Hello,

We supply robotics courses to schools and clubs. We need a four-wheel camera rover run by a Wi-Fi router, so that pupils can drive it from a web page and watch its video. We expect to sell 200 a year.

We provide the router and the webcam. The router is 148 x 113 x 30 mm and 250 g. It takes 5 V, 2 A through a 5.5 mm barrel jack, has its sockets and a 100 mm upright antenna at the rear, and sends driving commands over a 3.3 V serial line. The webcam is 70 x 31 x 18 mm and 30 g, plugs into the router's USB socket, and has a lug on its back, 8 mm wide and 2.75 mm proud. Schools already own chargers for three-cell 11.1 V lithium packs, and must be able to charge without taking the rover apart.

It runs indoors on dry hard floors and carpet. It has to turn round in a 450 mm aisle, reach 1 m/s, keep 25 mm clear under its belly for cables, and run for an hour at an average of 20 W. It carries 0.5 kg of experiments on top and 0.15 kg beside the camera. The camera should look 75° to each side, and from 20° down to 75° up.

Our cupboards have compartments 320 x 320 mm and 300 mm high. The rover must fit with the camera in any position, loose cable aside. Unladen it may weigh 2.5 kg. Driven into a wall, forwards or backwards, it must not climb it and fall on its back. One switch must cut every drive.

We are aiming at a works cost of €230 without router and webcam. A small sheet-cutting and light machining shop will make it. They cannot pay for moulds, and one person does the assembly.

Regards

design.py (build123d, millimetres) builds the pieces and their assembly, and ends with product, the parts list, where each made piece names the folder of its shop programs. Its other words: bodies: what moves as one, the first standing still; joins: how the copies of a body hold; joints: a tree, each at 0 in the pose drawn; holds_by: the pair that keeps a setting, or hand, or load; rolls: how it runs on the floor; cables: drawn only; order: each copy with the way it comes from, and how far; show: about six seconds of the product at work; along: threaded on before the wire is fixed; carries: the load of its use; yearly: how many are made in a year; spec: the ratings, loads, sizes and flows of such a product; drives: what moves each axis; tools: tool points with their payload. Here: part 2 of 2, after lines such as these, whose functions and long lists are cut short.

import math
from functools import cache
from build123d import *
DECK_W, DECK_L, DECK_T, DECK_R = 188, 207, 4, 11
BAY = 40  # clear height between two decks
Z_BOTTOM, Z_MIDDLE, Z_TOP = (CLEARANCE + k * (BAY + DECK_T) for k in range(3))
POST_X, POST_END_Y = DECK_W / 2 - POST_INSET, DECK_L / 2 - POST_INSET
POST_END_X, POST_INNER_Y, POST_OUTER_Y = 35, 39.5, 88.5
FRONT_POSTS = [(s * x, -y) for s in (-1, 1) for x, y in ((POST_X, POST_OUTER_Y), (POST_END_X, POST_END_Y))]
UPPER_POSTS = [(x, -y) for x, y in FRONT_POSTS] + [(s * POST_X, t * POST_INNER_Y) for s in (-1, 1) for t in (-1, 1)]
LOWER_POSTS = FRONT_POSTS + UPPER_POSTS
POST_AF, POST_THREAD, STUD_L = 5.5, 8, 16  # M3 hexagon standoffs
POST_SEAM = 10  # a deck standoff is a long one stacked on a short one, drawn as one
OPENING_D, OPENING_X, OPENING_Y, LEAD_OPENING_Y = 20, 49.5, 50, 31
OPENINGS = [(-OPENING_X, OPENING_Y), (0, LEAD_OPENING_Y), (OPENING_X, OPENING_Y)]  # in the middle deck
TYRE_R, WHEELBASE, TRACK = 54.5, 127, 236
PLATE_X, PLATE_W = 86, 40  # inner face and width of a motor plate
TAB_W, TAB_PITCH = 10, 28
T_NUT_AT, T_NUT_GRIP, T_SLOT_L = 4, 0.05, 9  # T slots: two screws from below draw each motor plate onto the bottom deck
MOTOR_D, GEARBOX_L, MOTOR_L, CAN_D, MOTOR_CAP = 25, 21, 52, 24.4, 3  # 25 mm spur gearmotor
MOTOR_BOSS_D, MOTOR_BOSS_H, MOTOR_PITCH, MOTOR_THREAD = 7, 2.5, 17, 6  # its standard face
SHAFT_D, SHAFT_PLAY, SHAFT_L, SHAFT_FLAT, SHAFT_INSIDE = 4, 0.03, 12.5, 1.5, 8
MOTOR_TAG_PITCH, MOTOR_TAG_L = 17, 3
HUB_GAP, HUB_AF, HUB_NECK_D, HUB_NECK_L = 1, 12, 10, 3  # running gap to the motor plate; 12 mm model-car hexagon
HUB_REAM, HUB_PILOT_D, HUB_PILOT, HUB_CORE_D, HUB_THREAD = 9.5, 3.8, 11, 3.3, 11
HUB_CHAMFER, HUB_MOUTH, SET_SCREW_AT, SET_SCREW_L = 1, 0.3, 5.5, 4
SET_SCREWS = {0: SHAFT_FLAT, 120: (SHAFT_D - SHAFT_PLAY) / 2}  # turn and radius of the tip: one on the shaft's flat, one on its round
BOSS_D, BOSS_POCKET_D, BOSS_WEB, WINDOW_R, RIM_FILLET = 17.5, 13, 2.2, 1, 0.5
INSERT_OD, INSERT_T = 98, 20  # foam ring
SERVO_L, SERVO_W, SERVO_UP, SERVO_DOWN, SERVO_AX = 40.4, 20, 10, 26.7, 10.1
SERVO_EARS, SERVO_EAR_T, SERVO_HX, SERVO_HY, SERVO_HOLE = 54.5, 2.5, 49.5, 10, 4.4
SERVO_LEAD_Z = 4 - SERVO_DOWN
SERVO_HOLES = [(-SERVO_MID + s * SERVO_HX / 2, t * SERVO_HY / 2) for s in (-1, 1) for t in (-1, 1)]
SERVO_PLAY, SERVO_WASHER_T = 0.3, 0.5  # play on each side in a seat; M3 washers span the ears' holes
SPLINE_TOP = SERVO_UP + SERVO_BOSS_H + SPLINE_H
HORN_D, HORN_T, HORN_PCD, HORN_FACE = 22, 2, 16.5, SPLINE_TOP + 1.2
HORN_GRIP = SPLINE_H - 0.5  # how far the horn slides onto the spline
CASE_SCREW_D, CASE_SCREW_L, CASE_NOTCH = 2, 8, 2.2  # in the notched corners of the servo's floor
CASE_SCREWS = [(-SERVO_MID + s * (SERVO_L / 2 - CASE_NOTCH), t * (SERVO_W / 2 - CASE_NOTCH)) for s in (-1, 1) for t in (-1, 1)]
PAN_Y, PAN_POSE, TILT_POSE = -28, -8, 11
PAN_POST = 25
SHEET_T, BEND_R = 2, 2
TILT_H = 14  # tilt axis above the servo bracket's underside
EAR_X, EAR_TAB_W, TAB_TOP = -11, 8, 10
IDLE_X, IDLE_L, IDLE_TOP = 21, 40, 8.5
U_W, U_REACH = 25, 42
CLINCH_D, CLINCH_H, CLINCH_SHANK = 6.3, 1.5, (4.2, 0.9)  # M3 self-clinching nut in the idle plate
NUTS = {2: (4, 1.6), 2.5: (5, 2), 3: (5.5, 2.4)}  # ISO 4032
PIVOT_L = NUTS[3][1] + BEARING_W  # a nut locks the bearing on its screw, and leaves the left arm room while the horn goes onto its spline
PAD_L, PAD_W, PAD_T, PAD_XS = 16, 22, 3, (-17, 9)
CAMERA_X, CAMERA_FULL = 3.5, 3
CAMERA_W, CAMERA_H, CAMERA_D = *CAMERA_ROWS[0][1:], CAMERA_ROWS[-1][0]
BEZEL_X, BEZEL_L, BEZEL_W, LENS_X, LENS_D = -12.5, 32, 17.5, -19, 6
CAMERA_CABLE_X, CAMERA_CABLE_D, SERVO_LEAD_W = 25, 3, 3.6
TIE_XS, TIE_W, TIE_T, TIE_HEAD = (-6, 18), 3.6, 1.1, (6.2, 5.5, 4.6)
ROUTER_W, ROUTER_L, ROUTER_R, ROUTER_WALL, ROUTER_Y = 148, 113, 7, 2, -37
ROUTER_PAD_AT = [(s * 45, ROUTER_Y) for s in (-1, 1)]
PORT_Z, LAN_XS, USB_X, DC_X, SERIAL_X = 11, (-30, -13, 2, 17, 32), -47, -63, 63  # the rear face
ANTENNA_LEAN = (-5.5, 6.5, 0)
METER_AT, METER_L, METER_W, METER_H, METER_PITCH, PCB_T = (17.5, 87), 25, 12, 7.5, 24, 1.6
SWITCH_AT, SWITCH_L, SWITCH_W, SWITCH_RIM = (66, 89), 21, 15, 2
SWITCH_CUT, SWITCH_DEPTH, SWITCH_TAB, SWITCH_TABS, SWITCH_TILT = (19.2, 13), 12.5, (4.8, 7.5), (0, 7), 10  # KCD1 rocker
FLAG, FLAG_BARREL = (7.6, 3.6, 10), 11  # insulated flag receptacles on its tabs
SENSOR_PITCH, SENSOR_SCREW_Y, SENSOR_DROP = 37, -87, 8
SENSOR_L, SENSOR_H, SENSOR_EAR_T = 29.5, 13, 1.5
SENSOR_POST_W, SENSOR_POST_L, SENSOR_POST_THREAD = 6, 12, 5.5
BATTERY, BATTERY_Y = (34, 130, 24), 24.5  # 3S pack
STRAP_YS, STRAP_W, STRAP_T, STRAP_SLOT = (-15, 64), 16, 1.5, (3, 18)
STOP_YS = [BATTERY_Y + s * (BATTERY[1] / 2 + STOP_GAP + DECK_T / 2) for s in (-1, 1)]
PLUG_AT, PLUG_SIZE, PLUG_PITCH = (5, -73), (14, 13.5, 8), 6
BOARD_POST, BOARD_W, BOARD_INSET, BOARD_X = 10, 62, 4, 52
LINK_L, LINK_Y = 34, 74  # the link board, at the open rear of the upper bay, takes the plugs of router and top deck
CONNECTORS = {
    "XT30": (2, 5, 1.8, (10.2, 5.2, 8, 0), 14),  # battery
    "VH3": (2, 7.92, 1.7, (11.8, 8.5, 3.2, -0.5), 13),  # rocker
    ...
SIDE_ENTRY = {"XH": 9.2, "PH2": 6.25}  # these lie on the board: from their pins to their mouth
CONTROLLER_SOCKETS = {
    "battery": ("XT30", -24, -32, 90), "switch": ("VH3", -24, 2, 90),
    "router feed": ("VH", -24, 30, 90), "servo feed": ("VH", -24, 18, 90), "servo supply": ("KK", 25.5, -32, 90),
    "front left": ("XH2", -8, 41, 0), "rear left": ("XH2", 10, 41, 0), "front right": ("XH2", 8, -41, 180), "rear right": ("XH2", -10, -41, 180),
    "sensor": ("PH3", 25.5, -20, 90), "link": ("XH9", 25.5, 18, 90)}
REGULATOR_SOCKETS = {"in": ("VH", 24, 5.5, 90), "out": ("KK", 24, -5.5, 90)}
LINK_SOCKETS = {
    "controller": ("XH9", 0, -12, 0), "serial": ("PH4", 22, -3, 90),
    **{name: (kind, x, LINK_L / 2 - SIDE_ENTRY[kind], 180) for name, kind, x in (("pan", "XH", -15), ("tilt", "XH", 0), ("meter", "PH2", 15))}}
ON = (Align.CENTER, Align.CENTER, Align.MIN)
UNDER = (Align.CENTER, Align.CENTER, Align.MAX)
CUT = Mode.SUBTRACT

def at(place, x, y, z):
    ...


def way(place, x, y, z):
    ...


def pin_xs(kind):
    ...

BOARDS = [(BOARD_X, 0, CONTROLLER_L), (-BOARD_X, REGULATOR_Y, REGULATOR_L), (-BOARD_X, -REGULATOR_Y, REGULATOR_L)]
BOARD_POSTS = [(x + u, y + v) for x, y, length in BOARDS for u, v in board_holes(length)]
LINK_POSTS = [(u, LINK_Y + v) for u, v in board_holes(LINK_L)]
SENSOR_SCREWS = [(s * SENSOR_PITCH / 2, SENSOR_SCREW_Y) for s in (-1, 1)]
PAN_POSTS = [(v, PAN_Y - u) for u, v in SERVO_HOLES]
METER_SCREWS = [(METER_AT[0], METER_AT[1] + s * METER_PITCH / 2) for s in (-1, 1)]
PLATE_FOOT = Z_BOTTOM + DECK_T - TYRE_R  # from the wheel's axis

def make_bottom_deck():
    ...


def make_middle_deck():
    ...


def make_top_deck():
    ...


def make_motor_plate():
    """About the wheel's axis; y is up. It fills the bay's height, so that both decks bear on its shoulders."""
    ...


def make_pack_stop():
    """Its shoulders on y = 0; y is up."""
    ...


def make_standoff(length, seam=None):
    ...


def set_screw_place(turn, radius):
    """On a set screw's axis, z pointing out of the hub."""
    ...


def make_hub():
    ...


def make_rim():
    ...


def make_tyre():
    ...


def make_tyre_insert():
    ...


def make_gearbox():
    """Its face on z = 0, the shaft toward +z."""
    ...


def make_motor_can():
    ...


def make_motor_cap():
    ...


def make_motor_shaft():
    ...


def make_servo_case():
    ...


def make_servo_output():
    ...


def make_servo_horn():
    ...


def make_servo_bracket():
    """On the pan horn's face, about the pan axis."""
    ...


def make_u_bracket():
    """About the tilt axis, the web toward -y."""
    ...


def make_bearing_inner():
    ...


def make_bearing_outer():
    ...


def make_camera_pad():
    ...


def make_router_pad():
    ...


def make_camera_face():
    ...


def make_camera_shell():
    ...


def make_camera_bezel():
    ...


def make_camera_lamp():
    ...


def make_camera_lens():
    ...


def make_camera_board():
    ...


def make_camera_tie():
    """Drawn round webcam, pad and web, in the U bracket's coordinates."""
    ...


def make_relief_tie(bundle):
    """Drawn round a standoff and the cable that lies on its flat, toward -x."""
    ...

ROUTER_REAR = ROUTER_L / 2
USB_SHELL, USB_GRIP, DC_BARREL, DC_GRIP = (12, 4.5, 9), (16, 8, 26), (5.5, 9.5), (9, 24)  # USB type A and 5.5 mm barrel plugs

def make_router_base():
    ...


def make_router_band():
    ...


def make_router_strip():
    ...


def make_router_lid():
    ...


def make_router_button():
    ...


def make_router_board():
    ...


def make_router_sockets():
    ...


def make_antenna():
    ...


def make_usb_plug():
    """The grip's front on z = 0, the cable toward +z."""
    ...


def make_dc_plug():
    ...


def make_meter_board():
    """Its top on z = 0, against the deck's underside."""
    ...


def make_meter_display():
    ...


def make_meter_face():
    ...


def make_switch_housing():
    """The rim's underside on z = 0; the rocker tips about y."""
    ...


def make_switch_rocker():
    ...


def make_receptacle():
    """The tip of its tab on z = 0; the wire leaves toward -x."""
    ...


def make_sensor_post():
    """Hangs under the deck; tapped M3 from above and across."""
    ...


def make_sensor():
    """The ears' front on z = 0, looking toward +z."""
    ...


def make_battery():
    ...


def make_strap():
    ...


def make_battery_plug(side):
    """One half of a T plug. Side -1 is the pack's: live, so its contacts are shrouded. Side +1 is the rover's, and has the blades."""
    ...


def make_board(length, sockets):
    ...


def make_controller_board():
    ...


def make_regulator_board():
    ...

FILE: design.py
def make_link_board():
    return make_board(LINK_L, LINK_SOCKETS)


def mating(kind):
    """The back of a socket's shroud, z pointing out of its mouth."""
    _, width, high, _ = CONNECTORS[kind][3]
    return Pos(0, high - SIDE_ENTRY[kind], width / 2) * Rot(90, 0, 0) if kind in SIDE_ENTRY else Location()


def make_plug(kind):
    _, _, _, (length, width, high, shift), top = CONNECTORS[kind]
    with BuildPart() as plug:
        with Locations(mating(kind) * Pos(0, shift, 2)):
            Box(length - 1.6, width - 1.6, top - 2, align=ON)
            chamfer(plug.faces().sort_by(Axis((0, 0, 0), way(mating(kind), 0, 0, 1)))[0].edges(), 0.3)
            with Locations((0, width / 2 - 0.8, 0.5)):
                Box(2, 1.6, top - 2.5, align=ON)  # key
    return plug.part


def make_socket(kind):
    _, _, hole, (length, width, high, shift), _ = CONNECTORS[kind]
    with BuildPart() as socket:
        with Locations(mating(kind) * Pos(0, shift, 0)):
            Box(length, width, high, align=ON)
            if kind in SIDE_ENTRY:  # the pins turn down behind the shroud
                Box(length, width, SIDE_ENTRY[kind] - high + 1.3, align=UNDER)
        add(make_plug(kind), mode=CUT)
        with Locations(*[(x, 0) for x in pin_xs(kind)]):
            Cylinder(hole / 2 - 0.1, PCB_T + 1.5, align=UNDER)
    return socket.part


# Fasteners

PAN_HEADS = {2: (4, 1.6), 2.5: (5, 2.1), 3: (5.6, 2.4), 4: (8, 3.1)}  # ISO 7045


@cache
def make_screw(d, length):
    head, high = PAN_HEADS[d]
    with BuildPart() as screw:
        Cylinder(head / 2, high, align=ON)
        fillet(screw.edges().group_by(Axis.Z)[-1], 0.55 * high)
        Cylinder(d / 2, length, align=UNDER)
        chamfer(screw.edges().group_by(Axis.Z)[0], 0.12 * d)
        with Locations((0, 0, high)):
            for turn in (0, 90):
                Box(0.5 * head, 0.22 * d, high, rotation=(0, 0, turn), mode=CUT)
    return screw.part


@cache
def make_nut(d):
    af, high = NUTS[d]
    with BuildPart() as nut:
        Cylinder(0.59 * af, high, align=ON)
        chamfer(nut.edges().filter_by(GeomType.CIRCLE), 0.08 * af)
        with BuildSketch():
            RegularPolygon(af / 2, 6, major_radius=False)
        extrude(amount=high, mode=Mode.INTERSECT)
        Hole(d / 2)
    return nut.part


def make_clinch_nut():
    with BuildPart() as nut:
        Cylinder(CLINCH_D / 2, CLINCH_H, align=ON)
        Cylinder(CLINCH_SHANK[0] / 2, CLINCH_SHANK[1], align=UNDER)
        Hole(1.5)
    return nut.part


def make_washer(bore, outside, thickness):
    with BuildPart() as washer:
        Cylinder(outside / 2, thickness, align=ON)
        Hole(bore / 2)
    return washer.part


def make_set_screw(length):
    with BuildPart() as screw:
        Cylinder(1.5, length, align=UNDER)
        chamfer(screw.edges().group_by(Axis.Z)[0], 0.36)
        with BuildSketch():
            RegularPolygon(0.75, 6, major_radius=False)
        extrude(amount=-2, mode=CUT)
    return screw.part


# Places

FLIP = Rot(180, 0, 0)
CORNERS = {"front left": (1, -1), "rear left": (1, 1), "front right": (-1, -1), "rear right": (-1, 1)}
MOTORS = [Plane((s * PLATE_X, t * WHEELBASE / 2, TYRE_R), (0, s, 0), (s, 0, 0)).location for s, t in CORNERS.values()]
WHEELS = [motor * Pos(0, 0, TRACK / 2 - PLATE_X) for motor in MOTORS]
FLOOR, MIDDLE, TOP = Z_BOTTOM + DECK_T, Z_MIDDLE + DECK_T, Z_TOP + DECK_T  # the decks' upper faces
PAN_SERVO = Pos(0, PAN_Y, TOP + PAN_POST) * Rot(0, 0, -90)
PAN_OUTPUT = PAN_SERVO * Rot(0, 0, PAN_POSE)
PAN = Pos(0, PAN_Y, TOP + PAN_POST + HORN_FACE) * Rot(0, 0, PAN_POSE)
TILT = PAN * Pos(0, 0, TILT_H) * Rot(-TILT_POSE, 0, 0)
ON_SIDE = Plane((EAR_X, 0, 0), (0, -1, 0), (-1, 0, 0)).location
TILT_SERVO, TILT_OUTPUT = PAN * Pos(0, 0, TILT_H) * ON_SIDE, TILT * ON_SIDE
PIVOT = PAN * Pos(IDLE_X, 0, TILT_H) * Rot(0, 90, 0)
OUTPUTS = [PAN_OUTPUT, TILT_OUTPUT]
SERVO_BOLTS = [servo * Pos(u, v, SERVO_EAR_T) for servo in (PAN_SERVO, TILT_SERVO) for u, v in SERVO_HOLES]
HORN_BOLTS = [output * Rot(0, 0, 90 * k) * Pos(HORN_PCD / 2, 0, HORN_FACE) for output in OUTPUTS for k in range(4)]
CAMERA = TILT * Pos(CAMERA_X, -U_REACH - PAD_T - CAMERA_D, 0)
ROUTER = Pos(0, ROUTER_Y, MIDDLE + PAD_T)
USB_PLUG, DC_PLUG = (ROUTER * Pos(x, ROUTER_REAR, PORT_Z) * Rot(-90, 0, 0) for x in (USB_X, DC_X))
LEAD_POST, USB_POST = min(PAN_POSTS, key=lambda p: (p[0], -p[1])), (-POST_END_X, POST_END_Y)
LEAD_TIE, USB_TIE = Pos(*LEAD_POST, TOP + 9), Pos(*USB_POST, MIDDLE + 25) * FLIP
METER = Pos(*METER_AT, Z_TOP)
SWITCH = Pos(*SWITCH_AT, TOP) * Rot(0, 0, 90)
SENSOR = Pos(0, SENSOR_SCREW_Y - SENSOR_POST_W / 2 - SENSOR_EAR_T, Z_MIDDLE - SENSOR_DROP) * Rot(90, 0, 0)
RECEPTACLES = [Pos(at(SWITCH, x, 0, -SWITCH_DEPTH - SWITCH_TAB[1])) for x in SWITCH_TABS]
BOARD_PLACES = [*[Pos(x, y, FLOOR + BOARD_POST) for x, y, _ in BOARDS], Pos(0, LINK_Y, MIDDLE + BOARD_POST)]
BOARD_SOCKETS = [("", CONTROLLER_SOCKETS), ("router ", REGULATOR_SOCKETS), ("servo ", REGULATOR_SOCKETS), ("", LINK_SOCKETS)]
SOCKETS = {prefix + name: (kind, place * Pos(x, y, PCB_T) * Rot(0, 0, turn))
           for place, (prefix, sockets) in zip(BOARD_PLACES, BOARD_SOCKETS) for name, (kind, x, y, turn) in sockets.items()}


def sockets_of(wanted):
    return [place for kind, place in SOCKETS.values() if kind == wanted]


def copies(shape, places):
    return [place * shape for place in places]


def on(z, points, turn=Location()):
    return [Pos(x, y, z) * turn for x, y in points]


if __name__ == "__main__":
    assembly = Compound(children=[
        Pos(0, 0, Z_BOTTOM) * make_bottom_deck(),  # Bottom deck-1
        Pos(0, 0, Z_MIDDLE) * make_middle_deck(),  # Middle deck-1
        Pos(0, 0, Z_TOP) * make_top_deck(),  # Top deck-1
        *copies(make_standoff(BAY, POST_SEAM), on(FLOOR, LOWER_POSTS) + on(MIDDLE, UPPER_POSTS)),  # Deck standoff
        *copies(make_set_screw(STUD_L), on(Z_MIDDLE + (DECK_T + STUD_L) / 2, UPPER_POSTS)),  # Deck stud
        *copies(make_screw(3, 10), on(Z_BOTTOM, LOWER_POSTS, FLIP) + on(MIDDLE, FRONT_POSTS) + on(TOP, UPPER_POSTS) + on(Z_TOP, PAN_POSTS, FLIP)),  # Deck screw
        *copies(make_motor_plate(), MOTORS),  # Motor plate
        *copies(make_nut(3), [motor * Pos(s * TAB_PITCH / 2, PLATE_FOOT + T_NUT_AT, DECK_T / 2) * Rot(-90, 0, 90) for motor in MOTORS for s in (-1, 1)]),  # Plate nut
        *copies(make_screw(3, 12), [motor * Pos(s * TAB_PITCH / 2, PLATE_FOOT - DECK_T, DECK_T / 2) * Rot(90, 0, 0) for motor in MOTORS for s in (-1, 1)]),  # Plate screw
        *copies(make_gearbox(), MOTORS),  # Gearbox
        *copies(make_motor_can(), MOTORS),  # Motor can
        *copies(make_motor_cap(), MOTORS),  # Motor cap
        *copies(make_motor_shaft(), MOTORS),  # Motor shaft
        *copies(make_screw(3, 8), [motor * Pos(0, s * MOTOR_PITCH / 2, DECK_T) for motor in MOTORS for s in (-1, 1)]),  # Motor screw
        *copies(make_hub(), WHEELS),  # Hub
        *copies(make_set_screw(SET_SCREW_L), [wheel * set_screw_place(turn, tip + SET_SCREW_L) for wheel in WHEELS for turn, tip in SET_SCREWS.items()]),  # Set screw
        *copies(make_rim(), WHEELS),  # Rim
        *copies(make_tyre(), WHEELS),  # Tyre
        *copies(make_tyre_insert(), [wheel * Pos(0, 0, -INSERT_T / 2) for wheel in WHEELS]),  # Tyre insert
        *copies(make_washer(4.3, 9, 0.8), [wheel * Pos(0, 0, BOSS_WEB) for wheel in WHEELS]),  # Wheel washer
        *copies(make_screw(4, 12), [wheel * Pos(0, 0, BOSS_WEB + 0.8) for wheel in WHEELS]),  # Wheel screw
        *copies(make_standoff(BOARD_POST), on(FLOOR, BOARD_POSTS) + on(MIDDLE, LINK_POSTS)),  # Board standoff
        *copies(make_screw(3, 8), on(Z_BOTTOM, BOARD_POSTS, FLIP) + on(Z_MIDDLE, LINK_POSTS, FLIP)),  # Standoff screw
        *copies(make_screw(3, 6), on(FLOOR + BOARD_POST + PCB_T, BOARD_POSTS) + on(MIDDLE + BOARD_POST + PCB_T, LINK_POSTS)),  # Board screw
        BOARD_PLACES[0] * make_controller_board(),  # Controller board-1
        *copies(make_regulator_board(), BOARD_PLACES[1:3]),  # Regulator board
        BOARD_PLACES[3] * make_link_board(),  # Link board-1
        *copies(make_socket("XT30"), sockets_of("XT30")),  # XT30 socket
        *copies(make_plug("XT30"), sockets_of("XT30")),  # XT30 plug
        *copies(make_socket("VH3"), sockets_of("VH3")),  # VH3 socket
        *copies(make_plug("VH3"), sockets_of("VH3")),  # VH3 plug
        *copies(make_socket("VH"), sockets_of("VH")),  # VH socket
        *copies(make_plug("VH"), sockets_of("VH")),  # VH plug
        *copies(make_socket("KK"), sockets_of("KK")),  # KK socket
        *copies(make_plug("KK"), sockets_of("KK")),  # KK plug
        *copies(make_socket("XH2"), sockets_of("XH2")),  # XH2 socket
        *copies(make_plug("XH2"), sockets_of("XH2")),  # XH2 plug
        *copies(make_socket("XH"), sockets_of("XH")),  # XH socket
        *copies(make_plug("XH"), sockets_of("XH")),  # XH plug
        *copies(make_socket("XH9"), sockets_of("XH9")),  # XH9 socket
        *copies(make_plug("XH9"), sockets_of("XH9")),  # XH9 plug
        *copies(make_socket("PH2"), sockets_of("PH2")),  # PH2 socket
        *copies(make_plug("PH2"), sockets_of("PH2")),  # PH2 plug
        *copies(make_socket("PH3"), sockets_of("PH3")),  # PH3 socket
        *copies(make_plug("PH3"), sockets_of("PH3")),  # PH3 plug
        *copies(make_socket("PH4"), sockets_of("PH4")),  # PH4 socket
        *copies(make_plug("PH4"), sockets_of("PH4")),  # PH4 plug
        Pos(0, BATTERY_Y, FLOOR) * make_battery(),  # Battery-1
        *copies(make_strap(), on(FLOOR, [(0, y) for y in STRAP_YS])),  # Battery strap
        *copies(make_pack_stop(), on(FLOOR, [(0, y + DECK_T / 2) for y in STOP_YS], Rot(90, 0, 0))),  # Pack stop
        Pos(*PLUG_AT, FLOOR) * make_battery_plug(-1),  # Battery socket-1
        Pos(*PLUG_AT, FLOOR) * make_battery_plug(1),  # Battery plug-1
        *copies(make_sensor_post(), on(Z_MIDDLE, SENSOR_SCREWS)),  # Sensor post
        SENSOR * make_sensor(),  # Range sensor-1
        *copies(make_screw(3, 8), on(MIDDLE, SENSOR_SCREWS)),  # Post screw
        *copies(make_screw(3, 6), [SENSOR * Pos(x, 0, 0) for x, _ in SENSOR_SCREWS]),  # Sensor screw
        *copies(make_router_pad(), on(MIDDLE, ROUTER_PAD_AT)),  # Router pad
        ROUTER * make_router_base(),  # Router base-1
        ROUTER * make_router_band(),  # Router band-1
        ROUTER * make_router_strip(),  # Router lamp strip-1
        ROUTER * make_router_lid(),  # Router lid-1
        ROUTER * make_router_button(),  # Router button-1
        ROUTER * make_router_board(),  # Router board-1
        ROUTER * make_router_sockets(),  # Router sockets-1
        ROUTER * make_antenna(),  # Antenna-1
        USB_PLUG * make_usb_plug(),  # USB plug-1
        DC_PLUG * make_dc_plug(),  # DC plug-1
        METER * make_meter_board(),  # Meter board-1
        METER * make_meter_display(),  # Meter display-1
        METER * make_meter_face(),  # Meter face-1
        *copies(make_screw(2.5, 8), on(TOP, METER_SCREWS)),  # Meter screw
        *copies(make_nut(2.5), on(Z_TOP - PCB_T, METER_SCREWS, FLIP)),  # Meter nut
        SWITCH * make_switch_housing(),  # Switch housing-1
        SWITCH * make_switch_rocker(),  # Switch rocker-1
        *copies(make_receptacle(), RECEPTACLES),  # Flag receptacle
        *copies(make_standoff(PAN_POST), on(TOP, PAN_POSTS)),  # Servo standoff
        *copies(make_servo_case(), [PAN_SERVO, TILT_SERVO]),  # Servo case
        *copies(make_screw(CASE_SCREW_D, CASE_SCREW_L), [servo * p for servo in (PAN_SERVO, TILT_SERVO) for p in on(CASE_NOTCH - SERVO_DOWN, CASE_SCREWS, FLIP)]),  # Case screw
        *copies(make_servo_output(), OUTPUTS),  # Servo output
        *copies(make_servo_horn(), OUTPUTS),  # Servo horn
        *copies(make_screw(3, 6), [output * Pos(0, 0, HORN_FACE) for output in OUTPUTS]),  # Spline screw
        *copies(make_screw(2, 6), [bolt * Pos(0, 0, SHEET_T) for bolt in HORN_BOLTS]),  # Horn screw
        *copies(make_nut(2), [bolt * Pos(0, 0, -HORN_T) * Rot(180, 0, 90) for bolt in HORN_BOLTS]),  # Horn nut
        *copies(make_washer(3.2, 7, SERVO_WASHER_T), SERVO_BOLTS),  # Servo washer
        *copies(make_screw(3, 8), [bolt * Pos(0, 0, SERVO_WASHER_T) for bolt in SERVO_BOLTS]),  # Servo screw
        *copies(make_nut(3), [TILT_SERVO * Pos(u, v, -SHEET_T) * FLIP for u, v in SERVO_HOLES]),  # Servo nut
        PAN * make_servo_bracket(),  # Servo bracket-1
        TILT * make_u_bracket(),  # U bracket-1
        PIVOT * Pos(0, 0, -SHEET_T) * FLIP * make_clinch_nut(),  # Clinch nut-1
        PIVOT * make_nut(3),  # Pivot nut-1
        PIVOT * Pos(0, 0, PIVOT_L) * FLIP * make_bearing_inner(),  # Bearing inner ring-1
        PIVOT * Pos(0, 0, PIVOT_L) * FLIP * make_bearing_outer(),  # Bearing outer ring-1
        PIVOT * Pos(0, 0, PIVOT_L) * make_screw(3, 10),  # Pivot screw-1
        *copies(make_camera_pad(), [TILT * Pos(x, -U_REACH, 0) * Rot(90, 0, 0) for x in PAD_XS]),  # Camera pad
        CAMERA * make_camera_shell(),  # Webcam shell-1
        CAMERA * make_camera_face(),  # Webcam face-1
        CAMERA * make_camera_bezel(),  # Webcam bezel-1
        CAMERA * make_camera_lens(),  # Webcam lens-1
        CAMERA * make_camera_lamp(),  # Webcam lamp-1
        CAMERA * make_camera_board(),  # Webcam board-1
        *copies(make_camera_tie(), [TILT * Pos(x, 0, 0) for x in TIE_XS]),  # Camera tie
        LEAD_TIE * make_relief_tie(SERVO_LEAD_W),  # Lead tie-1
        USB_TIE * make_relief_tie(CAMERA_CABLE_D),  # USB cable tie-1
    ])


# Wiring. Rails and what they feed:
#   VBAT, 11.1 V from the 3S pack through the T plug, the 10 A blade fuse and the 10 A rocker: 9.4 A at most (motors 4 x 1.58, regulators 3.1 at 9.9 V).
#     It feeds the four H-bridges, both regulators and, through a 0.2 A resetting fuse, the voltmeter, so the rocker cuts every drive.
#     The T plug lies loose, with slack in both leads: it is drawn out of the front and parted there, and the pack is charged at its shrouded half.
#   5 V, 2 A from the rear regulator, through its 3.5 A fuse: the router, by its barrel plug; the webcam hangs on the router's USB socket.
#   5 V, 3.4 A from the front regulator, through its 3.5 A fuse and back through the controller: the range sensor behind a 0.2 A resetting fuse and,
#     by the nine-core link, the pan and tilt servos (1.7 A each, stalled), each behind a 1.5 A resetting fuse on the link board.
#   3.3 V, 30 mA on the controller: the ATmega328P, which speaks to the router over the link and the three-core serial lead.
#   Each wheel motor has its own H-bridge (U3 to U6, DRV8874, 6 A), its own pair of wires and its own 3 A plug. The bridge itself holds it to 1.58 A,
#     0.2 N m, even when stalled, and to 0.12 N m unless the two sides run opposite ways; the tyres need 0.16 to climb a wall.
#     An idle bridge lets its motor coast, and the controller stops on a ramp of 0.25 g, in 0.7 s; the rover would pitch over at 0.66 g.
# Every lead between two decks has a plug at its upper end that passes the 20 mm openings, and the top deck's leads are plugged at the open rear.

MAIN_WIRE, MOTOR_WIRE, CORE, TWIN = 2.4, 1.8, 1.2, 2  # over the insulation; the twin lead by its thickness
LEAD = 1.5  # a flat lead of three cores bends as a wire of this size
POLES = ("red plastic", "black plastic")
SERVO_CORES, SIGNAL_CORES = ("orange plastic", "red plastic", "brown plastic"), ("yellow plastic", "red plastic", "black plastic")
SENSOR_CORES = ("yellow plastic", "black plastic", "red plastic")  # output, ground, 5 V: the pins of a GP2Y0A21 range sensor
LINK_CORES = [colour + " plastic" for colour in ("red", "red", "black", "orange", "orange", "yellow", "yellow", "black", "white")]
RUNS = [Z_MIDDLE - 8.5 + 2 * k for k in range(4)]  # heights at which wires cross the lower bay
UPPER_RUNS = [MIDDLE + 27 + 2.5 * k for k in range(3)]  # and the upper bay


def laid(d, corners, body="frame"):
    """Points and directions along straight runs, with a bend of 3.3 diameters' radius at each corner."""
    corners = [Vector(c) for c in corners]
    ways = [(b - a).normalized() for a, b in zip(corners, corners[1:])]
    points = [(corners[0], ways[0])]
    for corner, before, after in zip(corners[1:], ways, ways[1:]):
        lead = 3.3 * d * math.tan(math.radians(before.get_angle(after)) / 2)
        points += [(corner - before * lead, before), (corner + after * lead, after)]
    return [[body, p, w] for p, w in points + [(corners[-1], ways[-1])]]


def cable(d, finish, through):
    return {"d": d, "finish": finish, "through": [[body, [round(v, 2) for v in p], [round(v, 3) for v in w]] for body, p, w in through]}


def wire(d, finish, *corners):
    return cable(d, finish, laid(d, corners))


def flat_lead(finishes, through, across):
    """Cores side by side along one way; across is how they lie at its start."""
    across, before, cores = Vector(across), Vector(through[0][2]), [[] for _ in finishes]
    for body, point, after in through:
        after = Vector(after).normalized()
        across -= (before + after) * across.dot(after) / (1 + before.dot(after))
        before = after
        for k, core in enumerate(cores):
            core.append([body, Vector(point) + across * CORE * (k - (len(cores) - 1) / 2), after])
    return [cable(CORE, finish, core) for finish, core in zip(finishes, cores)]


def rise(socket, run, pole=None):
    """From a plug to a run: straight up, or out and then up if it lies on its side."""
    kind, place = SOCKETS[socket]
    x, (*_, shift), top = 0 if pole is None else pin_xs(kind)[pole], *CONNECTORS[kind][3:]
    ends = [at(place * mating(kind), x, shift, top + out) for out in (0, 5.5)[:1 + (kind in SIDE_ENTRY)]]
    return [*ends, (ends[-1].X, ends[-1].Y, run)]


def shaft(opening, dx, dy, low, high):
    """Straight up through one of the decks' openings."""
    x, y = OPENINGS[opening]
    return [(x + dx, y + dy, low), (x + dx, y + dy, high)]


def battery_leads(pole):
    """From the pack and from the controller to the T plug, each with a bight that lets it out of the bay."""
    front, low, high, apart = BATTERY_Y - BATTERY[1] / 2, FLOOR + PLUG_SIZE[2] / 2, FLOOR + BATTERY[2] - 4, 3.5 * pole
    y, right, left = PLUG_AT[1] + (pole - 0.5) * PLUG_PITCH, PLUG_AT[0] - PLUG_SIZE[0], PLUG_AT[0] + PLUG_SIZE[0]
    bight, inlet = front - 8.5 - apart, rise("battery", RUNS[3], 1 - pole)
    return [
        wire(MAIN_WIRE, POLES[pole], (-8 - apart, front, high), (-8 - apart, bight, high), (18, bight, high), (18, bight, low), (apart - 26, bight, low), (apart - 26, y, low), (right, y, low)),
        wire(MAIN_WIRE, POLES[pole], (left, y, low), (left + 8.5, y, low), (left + 8.5, y, high + 4), (apart - 14, y, high + 4), (apart - 14, front - 7 - apart, high + 6), *inlet[::-1])]


def lower_bay_cables():
    cables = []
    for pole, finish in enumerate(POLES):
        cables += battery_leads(pole)
        flag = at(RECEPTACLES[pole], -FLAG_BARREL, 0, SWITCH_TAB[1] - 1 - FLAG[2] + FLAG[1] / 2)
        cables.append(wire(MAIN_WIRE, POLES[0], *rise("switch", RUNS[2], pole), *shaft(2, 2 - 6 * pole, 6, RUNS[2], flag.Z), flag - (10 + 4 * pole, 0, 0), flag))
        for k, (name, motor) in enumerate(zip(CORNERS, MOTORS)):
            tag, run = at(motor, (pole - 0.5) * MOTOR_TAG_PITCH, 1.2, -MOTOR_L - MOTOR_TAG_L / 2), RUNS[-1 - k]
            cables.append(wire(MOTOR_WIRE, finish, tag, (tag.X, tag.Y, run), *rise(name, run, pole)[::-1]))
        for k, (source, sink) in enumerate((("router feed", "router in"), ("servo feed", "servo in"), ("servo out", "servo supply"))):
            cables.append(wire(MOTOR_WIRE, finish, *rise(source, RUNS[k], pole), *rise(sink, RUNS[k], pole)[::-1]))
    back = at(SENSOR, 0, 0, -9.5)
    return cables + flat_lead(SENSOR_CORES, laid(LEAD, [back, (0, -62, back.Z), *rise("sensor", back.Z)[::-1]]), (-1, 0, 0))


def upper_bay_cables():
    header, meter, jack = at(ROUTER, SERIAL_X, 37.25, PORT_Z), at(METER, -9, 0, -PCB_T), at(DC_PLUG, 0, 0, DC_GRIP[1])
    serial, step = rise("serial", UPPER_RUNS[0]), CORE + 0.1
    return [
        *[wire(CORE, finish, *rise("link", RUNS[3], k), *shaft(1, step * (k - 4), step * (k - 4), RUNS[3], UPPER_RUNS[0]), *rise("controller", UPPER_RUNS[0], k)[::-1])
          for k, finish in enumerate(LINK_CORES)],
        *flat_lead(SIGNAL_CORES, laid(LEAD, [header, (header.X, OPENING_Y, header.Z), (header.X, serial[0].Y, UPPER_RUNS[0]), *serial[::-1]]), (1, 0, 0)),
        *flat_lead(POLES, laid(LEAD, [*rise("meter", UPPER_RUNS[0]), (meter.X, meter.Y, UPPER_RUNS[0]), meter]), (-1, 0, 0)),
        wire(TWIN, "black plastic", *rise("router out", RUNS[1]), *shaft(0, 3, 3, RUNS[1], MIDDLE + 6), (3 - OPENING_X, jack.Y + 32, MIDDLE + 6), (jack.X, jack.Y + 32, jack.Z), jack)]


def head_cables():
    grommet, deck, run = at(PAN_SERVO, SERVO_AX + 1, 0, SERVO_LEAD_Z), TOP + 2.3, UPPER_RUNS[2]
    pan = laid(LEAD, [grommet, (0, grommet.Y - 12, deck), (-16, grommet.Y - 12, deck), (-16, 20, deck + 4), *shaft(1, -5, -2, run, deck + 4)[::-1], *rise("pan", run)[::-1]])
    # The tilt servo's lead turns back between its case and the idle plate, and hangs in a bight, long enough for the whole pan, down to its tie.
    x, gap, tied = EAR_X - SERVO_LEAD_Z, IDLE_X - SHEET_T - 1.6, at(LEAD_TIE, -(POST_AF + SERVO_LEAD_W) / 2, 0, 0)
    tilt = laid(LEAD, [at(PAN, *p) for p in ((x, -SERVO_AX - 1, TILT_H), (x, -SERVO_AX - 4, TILT_H), (x - 8, -SERVO_AX - 15, TILT_H - 3), (gap, -SERVO_AX - 15, 8), (gap, 31, 6.5))], "pan")
    tilt += [["pan", at(PAN, 4, 44, 0), way(PAN, -1, 0.4, -0.4)], ["frame", (-20, 33, TOP + 31), (-1, 0.2, -0.1)], ["frame", (-33, 17, TOP + 32), (0.2, -1, 0)]]
    tilt += laid(LEAD, [tied + (0, 0, 3), (tied.X, tied.Y, TOP + 2.2), (tied.X, tied.Y + 12, TOP + 2.2), *shaft(1, 0, 2, run, TOP + 2.2)[::-1], *rise("tilt", run)[::-1]])
    # The webcam's cable runs back beside the left arm, loops over the head, and is tied to a rear standoff on its way to the router.
    # Both bights hang free; the points on the pan link only give them their shape
    socket, tied = at(USB_PLUG, 0, 0, USB_GRIP[2]), at(USB_TIE, -(POST_AF + CAMERA_CABLE_D) / 2, 0, 0)
    camera = [["tilt", at(CAMERA, CAMERA_CABLE_X, CAMERA_D + 1.5, 0), way(CAMERA, 0, 1, 0)], ["tilt", at(CAMERA, CAMERA_CABLE_X + 1, CAMERA_D + 24, 5), way(CAMERA, 0, 1, 0.4)],
              ["pan", (28, -20, TOP + 80), (-0.05, 0.75, 0.65)], ["pan", (5, 9, TOP + 97), (-0.75, 0.2, -0.6)], ["frame", (-30, 37, TOP + 36), (-0.4, 0.35, -0.85)]]
    camera += laid(CAMERA_CABLE_D, [*shaft(0, 7, 2, Z_TOP - 4, TOP + 6.5)[::-1], (tied.X, tied.Y, Z_TOP - 4), (tied.X, tied.Y, socket.Z), (socket.X, socket.Y + 15, socket.Z), socket])
    return [*flat_lead(SERVO_CORES, pan, (1, 0, 0)), *flat_lead(SERVO_CORES, tilt, (0, 0, 1)), cable(CAMERA_CABLE_D, "black rubber", camera)]


# Product

def named(piece, *numbers):
    return [f"{piece}-{n}" for n in numbers]


def first(piece, last, start=1):
    return named(piece, *range(start, last + 1))


def each(number, *pieces):
    return [f"{piece}-{number}" for piece in pieces]


def put(parts, direction=(0, 0, 1), travel=40):
    return {"put": parts, "from": [round(v, 6) for v in direction], "travel": travel}


def aside(name, steps, direction=(0, 0, 1), travel=60):
    return [{"group": name, "steps": steps}, put(["@" + name], direction, travel)]


def made(folder, material, finish, **more):
    return {"folder": folder, "material": material, "finish": finish, **more}


def unit(name, parts):
    """The pieces of one bought unit: material, finish, grams and further words."""
    return {piece: {"bought": name, "material": material, "finish": finish, "grams": grams, **dict(*more)} for piece, (material, finish, grams, *more) in parts.items()}


def thread(d, start, end, male=False):
    return {"male": male, "d": d, "pitch": {3: 0.5, 4: 0.7}[d], "from": list(start), "to": list(end)}


def standoff(length, grams, more=""):
    ends = [thread(3, (0, 0, length), (0, 0, length - POST_THREAD)), thread(3, (0, 0, 0), (0, 0, POST_THREAD))]
    return {"bought": f"hexagon standoff M3 x {length}, female-female, 5.5 across flats, black anodised aluminium{more}", "material": "aluminium 6061-T6",
            "finish": BLACK_ANODISED, "grams": grams, "threads": ends if length > 2 * POST_THREAD else [thread(3, (0, 0, 0), (0, 0, length))]}


UP, DOWN, REAR, FRONT = (0, 0, 1), (0, 0, -1), (0, 1, 0), (0, -1, 0)
SHEET, RUBBER, GLOSS, BLACK_ANODISED = "#222120 plastic", "#2b2c2e rubber", "black plastic", "#262626 anodised"

SERVO = "hobby servo standard 55 g, metal gears, 1 N m, 5 V 1.7 A"
PIECES = {
    "Bottom deck": made("bottom_deck", "ABS", SHEET), "Middle deck": made("middle_deck", "ABS", SHEET), "Top deck": made("top_deck", "ABS", SHEET),
    "Motor plate": made("motor_plate", "ABS", SHEET), "Pack stop": made("pack_stop", "ABS", SHEET),
    "Hub": made("hub", "aluminium 6061-T6", BLACK_ANODISED, threads=[
        thread(4, (0, 0, 0), (0, 0, -HUB_THREAD)), *[thread(3, *[set_screw_place(turn, d / 2).position for d in (HUB_AF, SHAFT_D)]) for turn in SET_SCREWS]]),
    "Servo bracket": made("servo_bracket", "aluminium 5052-H32", "aluminium"), "U bracket": made("u_bracket", "aluminium 5052-H32", "aluminium"),
    "Sensor post": made("sensor_post", "aluminium 6061-T6", BLACK_ANODISED, threads=[
        thread(3, (0, 0, 0), (0, 0, -SENSOR_POST_THREAD)), thread(3, (0, -SENSOR_POST_W / 2, -SENSOR_DROP), (0, SENSOR_POST_W / 2, -SENSOR_DROP))]),
    "Camera pad": made("camera_pad", "foam", "white foam"), "Router pad": made("router_pad", "foam", "white foam"),
    "Controller board": made("controller_board", "FR4", "green plastic"), "Regulator board": made("regulator_board", "FR4", "green plastic"),
    "Link board": made("link_board", "FR4", "green plastic"),
    "Deck standoff": standoff(BAY, 2.6, ", of two stacked lengths"), "Board standoff": standoff(BOARD_POST, 0.5), "Servo standoff": standoff(PAN_POST, 1.5),
    **{piece: {"bought": size} for size, pieces in {
        "ISO7045 M3x12": ("Plate screw",), "ISO7045 M3x10": ("Deck screw", "Pivot screw"), "ISO7045 M3x8": ("Motor screw", "Standoff screw", "Post screw", "Servo screw"),
        "ISO7045 M3x6": ("Board screw", "Sensor screw", "Spline screw"), "ISO7045 M4x12": ("Wheel screw",),
        "ISO7045 M2.5x8": ("Meter screw",), "ISO7045 M2x6": ("Horn screw",),
        "ISO4032 M3": ("Servo nut", "Pivot nut", "Plate nut"), "CLINCH M3": ("Clinch nut",), "ISO4032 M2.5": ("Meter nut",), "ISO4032 M2": ("Horn nut",),
        "ISO4026 M3x4": ("Set screw",), "ISO4026 M3x16": ("Deck stud",), "ISO7089 M4": ("Wheel washer",), "ISO7089 M3": ("Servo washer",)}.items() for piece in pieces},
    **unit("gear motor 25 mm, 12 V 1.6 A at 0.2 N m, 34:1, 290 rpm, 0.83 N m and 5.6 A stalled, with 100 nF across its tags", {
        "Gearbox": ("steel", "nickel", 34, {"threads": [thread(3, (0, s * MOTOR_PITCH / 2, 0), (0, s * MOTOR_PITCH / 2, -MOTOR_THREAD)) for s in (-1, 1)]}),
        "Motor can": ("steel", "zinc steel", 49), "Motor cap": ("pa66", GLOSS, 3), "Motor shaft": ("steel", "steel", 2)}),
    **unit("model-car crawler wheel, 1.9 inch rim with 12 mm hexagon, 109 x 38 tyre glued on over its foam", {
        "Rim": ("ABS", GLOSS, 14), "Tyre": ("rubber NR", RUBBER, 75), "Tyre insert": ("foam", "dark grey foam", 16)}),
    **unit(SERVO, {"Servo case": ("pa6, glass-filled", "#2c2c2e plastic", 53), "Case screw": ("steel", "zinc steel", 0.2),
                   "Servo output": ("brass", "brass", 1.2, {"threads": [thread(3, (0, 0, SPLINE_TOP), (0, 0, SPLINE_TOP - 6))]})}),
    **unit("round servo horn, 25 teeth, 22 mm, with a centre collar", {"Servo horn": ("pa6", GLOSS, 1)}),  # four of its small holes are drilled out for M2
    **unit("flanged ball bearing F693ZZ, 3 x 8 x 4", {"Bearing inner ring": ("bearing steel 100Cr6", "steel", 0.3), "Bearing outer ring": ("bearing steel 100Cr6", "steel", 0.6)}),
    **unit("USB webcam 720p, 5 V 0.3 A, without its clip", {
        "Webcam shell": ("ABS", GLOSS, 14), "Webcam face": ("ABS", "#555b68 plastic", 4), "Webcam bezel": ("ABS", "#1c1c1c plastic", 2),
        "Webcam lens": ("glass", "#10141c plastic", 1), "Webcam lamp": ("PC", "#b4d45a plastic", 0.01), "Webcam board": ("FR4", "green plastic", 9)}),
    **unit("cable tie 3.6 x 140, nylon, 180 N", {"Camera tie": ("pa66", GLOSS, 0.6, {"flexible": True})}),
    **{piece: {"bought": "cable tie 2.5 x 100, nylon, 80 N", "material": "pa66", "finish": GLOSS, "grams": 0.3, "flexible": True} for piece in ("Lead tie", "USB cable tie")},
    **unit("Wi-Fi router with USB socket and whip antenna, 5 V 2 A", {
        "Router base": ("ABS", GLOSS, 38), "Router band": ("ABS", "#dcdedd plastic", 18), "Router lamp strip": ("PC", "#3a3d40 plastic", 1), "Router lid": ("ABS", "#1f1f20 plastic", 52),
        "Router button": ("PC", "#d83a34 plastic", 1), "Router board": ("FR4", "green plastic", 95), "Router sockets": ("steel", "nickel", 32), "Antenna": ("TPE", "#262628 plastic", 13)}),  # its band is drilled for the serial lead
    **unit("USB plug, USB-A, moulded on the webcam's cable, 2 A", {"USB plug": ("pvc", GLOSS, 6)}),
    **unit("DC barrel plug 5.5 x 2.1, moulded on a twin lead of 0.5 mm2, 5 A", {"DC plug": ("pvc", GLOSS, 4)}),
    **unit("LED voltmeter module, three digits, 4 to 30 V 20 mA", {
        "Meter board": ("FR4", "green plastic", 2), "Meter display": ("ABS", "white plastic", 2.5), "Meter face": ("PC", "#b0504c plastic", 0.2)}),
    **unit("rectangular rocker switch 21 x 15, cut-out 19.2 x 13, 1-pole, 10 A", {"Switch housing": ("pa66", GLOSS, 3), "Switch rocker": ("PC", "#e8281e plastic", 1)}),
    **unit("infrared range sensor, 10 to 80 cm, 5 V 30 mA", {"Range sensor": ("ABS", "#303030 plastic", 4)}),
    **unit("lithium polymer battery 3S, 11.1 V, 2.7 Ah, 25 C, with protection and balancing board and thermistor", {"Battery": ("lithium polymer", "#22337a plastic", 220)}),
    **unit("hook-and-loop battery strap 16 x 200", {"Battery strap": ("fabric", "black fabric", 3, {"flexible": True})}),
    **unit("T plug pair, 2-pole, keyed, 40 A", {"Battery socket": ("pa66", GLOSS, 3), "Battery plug": ("pa66", "#c0201c plastic", 2)}),
    **unit("insulated flag receptacle 4.8 x 0.8, crimped, 15 A", {"Flag receptacle": ("pa66", "red plastic", 0.6)}),
    **{f"{kind} {half}": {"bought": name, "material": "pa66", "finish": colour + " plastic", "grams": grams} for half in ("socket", "plug") for kind, name, colour, grams in (
        ("XT30", "XT30 board connector pair, 2-pole, keyed, 15 A, 30 A peak", "yellow", 0.9),
        ("VH3", "JST VH header with plug, 3-way with 2 poles, keyed, 10 A", "white", 0.7), ("VH", "JST VH header with plug, 2-pole, keyed, 10 A", "white", 0.6),
        ("KK", "Molex KK 254 header with plug, 2-pole, keyed, 4 A", "white", 0.3), ("XH2", "JST XH header with plug, 2-pole, keyed, 3 A", "white", 0.2),
        ("XH", "JST XH side-entry header with plug, 3-pole, keyed, 3 A", "white", 0.3), ("XH9", "JST XH header with plug, 9-pole, keyed, 3 A a pole", "white", 0.8),
        ("PH2", "JST PH side-entry header with plug, 2-pole, keyed, 2 A", "white", 0.1), ("PH3", "JST PH header with plug, 3-pole, keyed, 2 A", "white", 0.15),
        ("PH4", "JST PH header with plug, 4-pole, keyed, 2 A", "white", 0.2))},
}

MOTOR = ("Gearbox", "Motor can", "Motor cap", "Motor shaft")
WHEEL = ("Rim", "Tyre", "Tyre insert")
SERVOS = [each(n, "Servo case", "Servo output") + first("Case screw", 4 * n, 4 * n - 3) for n in (1, 2)]
WEBCAM = each(1, "Webcam shell", "Webcam face", "Webcam bezel", "Webcam lens", "Webcam lamp", "Webcam board")
BOARD_NAMES = ["Controller board-1", *first("Regulator board", 2), "Link board-1"]


def both(piece, n):
    """The two copies that belong to the nth drive."""
    return named(piece, 2 * n - 1, 2 * n)


BODIES = {
    "frame": ["Bottom deck-1"],
    **{name + " wheel": each(n, "Motor shaft", "Hub", *WHEEL, "Wheel washer", "Wheel screw") + both("Set screw", n) for n, name in enumerate(CORNERS, 1)},
    "pan": [*each(1, "Servo output", "Servo horn", "Spline screw", "Servo bracket", "Clinch nut", "Pivot screw", "Pivot nut", "Bearing inner ring"),
            "Servo case-2", *first("Case screw", 8, 5), *first("Horn screw", 4), *first("Horn nut", 4), *first("Servo washer", 8, 5), *first("Servo screw", 8, 5), *first("Servo nut", 4)],
    "tilt": [*each(2, "Servo output", "Servo horn", "Spline screw"), *each(1, "U bracket", "Bearing outer ring"), *first("Camera pad", 2),
             *first("Horn screw", 8, 5), *first("Horn nut", 8, 5), *WEBCAM, *first("Camera tie", 2)],
    "rocker": ["Switch rocker-1"]}


def connectors():
    """Each connector's socket, plug and board, by its name."""
    count, found = dict.fromkeys(CONNECTORS, 0), {}
    for board, (prefix, sockets) in zip(BOARD_NAMES, BOARD_SOCKETS):
        for name, (kind, *_) in sockets.items():
            count[kind] += 1
            found[prefix + name] = (*each(count[kind], kind + " socket", kind + " plug"), board)
    return found


LOCKED = [  # the screws of the drives and of what turns, each with what it goes into
    *[[screw, f"Hub-{n}"] for n in range(1, 5) for screw in (*both("Set screw", n), f"Wheel screw-{n}")], *[[screw, f"Gearbox-{n}"] for n in range(1, 5) for screw in both("Motor screw", n)],
    *[each(n, "Spline screw", "Servo output") for n in (1, 2)], *[each(n, piece + " nut", piece + " screw") for piece in ("Horn", "Plate") for n in range(1, 9)],
    *[[f"Servo nut-{n}", f"Servo screw-{n + 4}"] for n in range(1, 5)], *[each(1, nut, "Pivot screw") for nut in ("Pivot nut", "Clinch nut")]]
JOINS = [
    *[[socket, board, "solder"] for socket, _, board in connectors().values()],
    *[[*each(n, "Tyre", "Rim"), "glue"] for n in range(1, 5)],
    *[[*pair, "glue"] for pair in LOCKED],  # a plastic-safe thread locker that a driver undoes; the chassis screws get it too
    *[[stop, "Bottom deck-1", "glue"] for stop in first("Pack stop", 2)],  # ABS cement; the slot takes the load
    *[[pad, other, "glue"] for pad in first("Router pad", 2) for other in ("Middle deck-1", "Router base-1")],  # self-adhesive foam, which peels off
    *[[pad, other, "glue"] for pad in first("Camera pad", 2) for other in ("U bracket-1", "Webcam shell-1")],  # self-adhesive foam, which peels off
    *[[tie, other, "tie"] for tie in first("Camera tie", 2) for other in ("U bracket-1", "Webcam shell-1")],
    ["Lead tie-1", f"Servo standoff-{PAN_POSTS.index(LEAD_POST) + 1}", "tie"], ["USB cable tie-1", f"Deck standoff-{len(LOWER_POSTS) + UPPER_POSTS.index(USB_POST) + 1}", "tie"],
    *[[strap, other, "tie"] for strap in first("Battery strap", 2) for other in ("Bottom deck-1", "Battery-1")],  # hook and loop, opened from below
    *[[plug, "Router sockets-1", "press"] for plug in ("USB plug-1", "DC plug-1")],  # held by the sockets' springs, and pulled by hand
    *[[receptacle, "Switch housing-1", "press"] for receptacle in first("Flag receptacle", 2)],  # sprung on its tab, and pulled by hand
    ["Meter display-1", "Meter board-1", "solder"], ["Meter face-1", "Meter display-1", "glue"],
    *[[half, "Bottom deck-1", "rests"] for half in each(1, "Battery socket", "Battery plug")],  # between its four leads
    ["Switch housing-1", "Top deck-1", "snap"], ["Clinch nut-1", "Servo bracket-1", "press"],
    ["Bearing outer ring-1", "U bracket-1", "press"]]  # a light bearing fit; the flange locates it


def plugs(*names):
    return [connectors()[name][1] for name in names]


def with_sockets(board):
    return aside(board.lower(), [{"put": [board]}, put([socket for socket, _, under in connectors().values() if under == board])])


def head_steps():
    """On the top deck. Each horn is bolted to its bracket, and the bearing locked on its screw, in the open."""
    left, right, ahead = way(PAN, 1, 0, 0), way(PAN, -1, 0, 0), way(TILT, 0, -1, 0)
    return [
        put(SERVOS[0]), put(first("Servo washer", 4)), put(first("Servo screw", 4)),
        *aside("pan bracket", [{"put": ["Servo bracket-1"]}, put(["Clinch nut-1"], right, 5), put(["Servo horn-1"], DOWN), put(first("Horn screw", 4)), put(first("Horn nut", 4), DOWN)]),
        put(["Spline screw-1"]), put(SERVOS[1]), put(first("Servo washer", 8, 5), right, 20), put(first("Servo screw", 8, 5), right, 20), put(first("Servo nut", 4), left, 8),
        {"group": "tilt bracket", "steps": [{"put": ["U bracket-1"]}, put(["Servo horn-2"], left, 10), put(first("Horn screw", 8, 5), right, 20), put(first("Horn nut", 8, 5), left, 10)]},
        {"put": ["@tilt bracket"], "path": [list(right * (HORN_GRIP + 0.1)), list(ahead * 60)]}, put(["Spline screw-2"], right, 20),
        *aside("pivot", [{"put": each(1, "Bearing inner ring", "Bearing outer ring")}, put(["Pivot screw-1"], left, 20), put(["Pivot nut-1"], right, 10)], left, 20),
        put(first("Camera pad", 2), ahead), put(WEBCAM, ahead), {"put": [*first("Camera tie", 2), "Lead tie-1"], "in_place": "tied"}]


def order():
    lower, decked, boarded = len(LOWER_POSTS), len(LOWER_POSTS) + len(FRONT_POSTS), len(BOARD_POSTS)
    topped = decked + len(UPPER_POSTS)
    steps = [{"put": ["Bottom deck-1"]}, put(first("Pack stop", 2)), put(first("Deck standoff", lower)), put(first("Deck screw", lower), DOWN, 15),
             put(first("Board standoff", boarded)), put(first("Standoff screw", boarded), DOWN, 15)]
    for board in BOARD_NAMES[:3]:
        steps += with_sockets(board)
    steps += [put(first("Board screw", boarded)), put(["Battery-1"]), {"put": first("Battery strap", 2), "in_place": "threaded"}]
    for n, name in enumerate(CORNERS, 1):
        out = (CORNERS[name][0], 0, 0)
        steps += aside(name + " drive", [
            {"put": each(n, *MOTOR)}, put(each(n, "Motor plate"), out), put(both("Motor screw", n), out, 15), put(both("Plate nut", n), out, 10), put(each(n, "Hub"), out),
            *[put([screw], way(WHEELS[n - 1] * set_screw_place(turn, 0), 0, 0, 1), 10) for screw, turn in zip(both("Set screw", n), SET_SCREWS)]])
        steps += [put(both("Plate screw", n), DOWN, 15)]
    # The lower bay is plugged while it is open. The free ends of the link, the rocker's lead and the router's lead go up through the middle deck as it is lowered.
    steps += [put([plug for _, plug, board in connectors().values() if board in BOARD_NAMES[:3]])]
    steps += aside("middle deck", [
        {"put": ["Middle deck-1"]}, put(first("Sensor post", 2), DOWN), put(first("Post screw", 2)),
        put(first("Board standoff", boarded + 4, boarded + 1)), put(first("Standoff screw", boarded + 4, boarded + 1), DOWN, 15)])
    steps += [put(first("Deck screw", decked, lower + 1)), put(["Range sensor-1"], FRONT), put(first("Sensor screw", 2), FRONT, 15), put(first("Deck stud", len(UPPER_POSTS))),
              put(first("Deck standoff", lower + len(UPPER_POSTS), lower + 1)), *with_sockets("Link board-1"), put(first("Board screw", boarded + 4, boarded + 1)), put(first("Router pad", 2)),
              put(each(1, "Router base", "Router band", "Router lamp strip", "Router lid", "Router button", "Router board", "Router sockets", "Antenna"), UP, 60),
              put(["DC plug-1"], REAR, 20), put(plugs("controller", "serial"))]
    # The top deck is finished aside, with the USB plug and both servo plugs dropped through its openings; once it is on, they are plugged from the rear.
    steps += aside("top deck", [
        {"put": ["Top deck-1"]}, put(each(1, "Switch housing", "Switch rocker")), put(each(1, "Meter board", "Meter display", "Meter face"), DOWN),
        put(first("Meter screw", 2)), put(first("Meter nut", 2), DOWN), put(first("Servo standoff", 4)), put(first("Deck screw", topped + 4, topped + 1), DOWN),
        *head_steps()], way(Rot(*ANTENNA_LEAN), 0, 0, 1), 90)
    steps += [put(first("Deck screw", topped, decked + 1)), put(["USB plug-1"], REAR, 95), put(plugs("pan", "tilt", "meter"), REAR, 25),
              put(first("Flag receptacle", 2), DOWN, 10), {"put": ["USB cable tie-1"], "in_place": "tied"}]
    for n, name in enumerate(CORNERS, 1):
        out = (CORNERS[name][0], 0, 0)
        steps += [put(each(n, *WHEEL), out, 60), put(each(n, "Wheel washer"), out), put(each(n, "Wheel screw"), out)]
    return steps + [put(each(1, "Battery socket", "Battery plug"), FRONT, 45)]


product = {
    "name": "Four-wheel camera rover with a Wi-Fi router",
    "yearly": 200,
    "pieces": PIECES,
    "bodies": BODIES,
    "joins": JOINS,
    "joints": [
        *[{"name": name, "type": "hinge", "on": "frame", "moves": name + " wheel", "at": list(wheel.position), "axis": [1, 0, 0]} for name, wheel in zip(CORNERS, WHEELS)],
        {"name": "pan", "type": "hinge", "on": "frame", "moves": "pan", "at": list(PAN.position), "axis": UP, "range": [-90 - PAN_POSE, 90 - PAN_POSE]},
        {"name": "tilt", "type": "hinge", "on": "pan", "moves": "tilt", "at": list(TILT.position), "axis": list(way(PAN, -1, 0, 0)), "range": [-25 - TILT_POSE, 90 - TILT_POSE]},
        {"name": "power", "type": "hinge", "on": "frame", "moves": "rocker", "at": list(at(SWITCH, 0, 0, SWITCH_RIM / 2)), "axis": list(way(SWITCH, 0, 1, 0)),
         "range": [0, 2 * SWITCH_TILT], "holds_by": ["Switch rocker-1", "Switch housing-1"]}],  # by the switch's own over-centre spring
    "drives": [  # the wheels' speed holds at 12 V, within the pack's 9.9 to 12.6; their peak is the bridges' current limit
        *[{"joint": name, "by": each(n, "Gearbox", "Motor shaft"), "rated": 0.2, "peak": 0.2, "speed": 1740} for n, name in enumerate(CORNERS, 1)],
        *[{"joint": name, "by": each(n, "Servo case", "Servo output"), "rated": 0.3, "peak": 0.85, "speed": 300} for n, name in enumerate(("pan", "tilt"), 1)]],
    "tools": [{"on": "Webcam face-1", "at": list(at(CAMERA, LENS_X, 0, 0)), "payload_kg": 0.15}],
    "rolls": {"along": FRONT, "wheels": [[name, f"Tyre-{n}"] for n, name in enumerate(CORNERS, 1)]},  # it also turns, by running its sides at different speeds
    "carries": [{"on": ["Top deck-1"], "newtons": 5}],
    "cables": lower_bay_cables() + upper_bay_cables() + head_cables(),
    "order": order(),
    "show": [{"move": {"power": 2 * SWITCH_TILT}, "seconds": 0.4}, {"move": {"roll": 340, "tilt": -25}, "seconds": 1.6}, {"move": {"pan": 70, "tilt": 10}, "seconds": 1},
             {"move": {"pan": -60, "tilt": 55}, "seconds": 1.5}, {"move": {"roll": 0, "pan": 0, "tilt": 0}, "seconds": 1.5}],
    "spec": {"grams": 2170, "volts": 11.1, "watts": 20, "run_hours": 1},
}
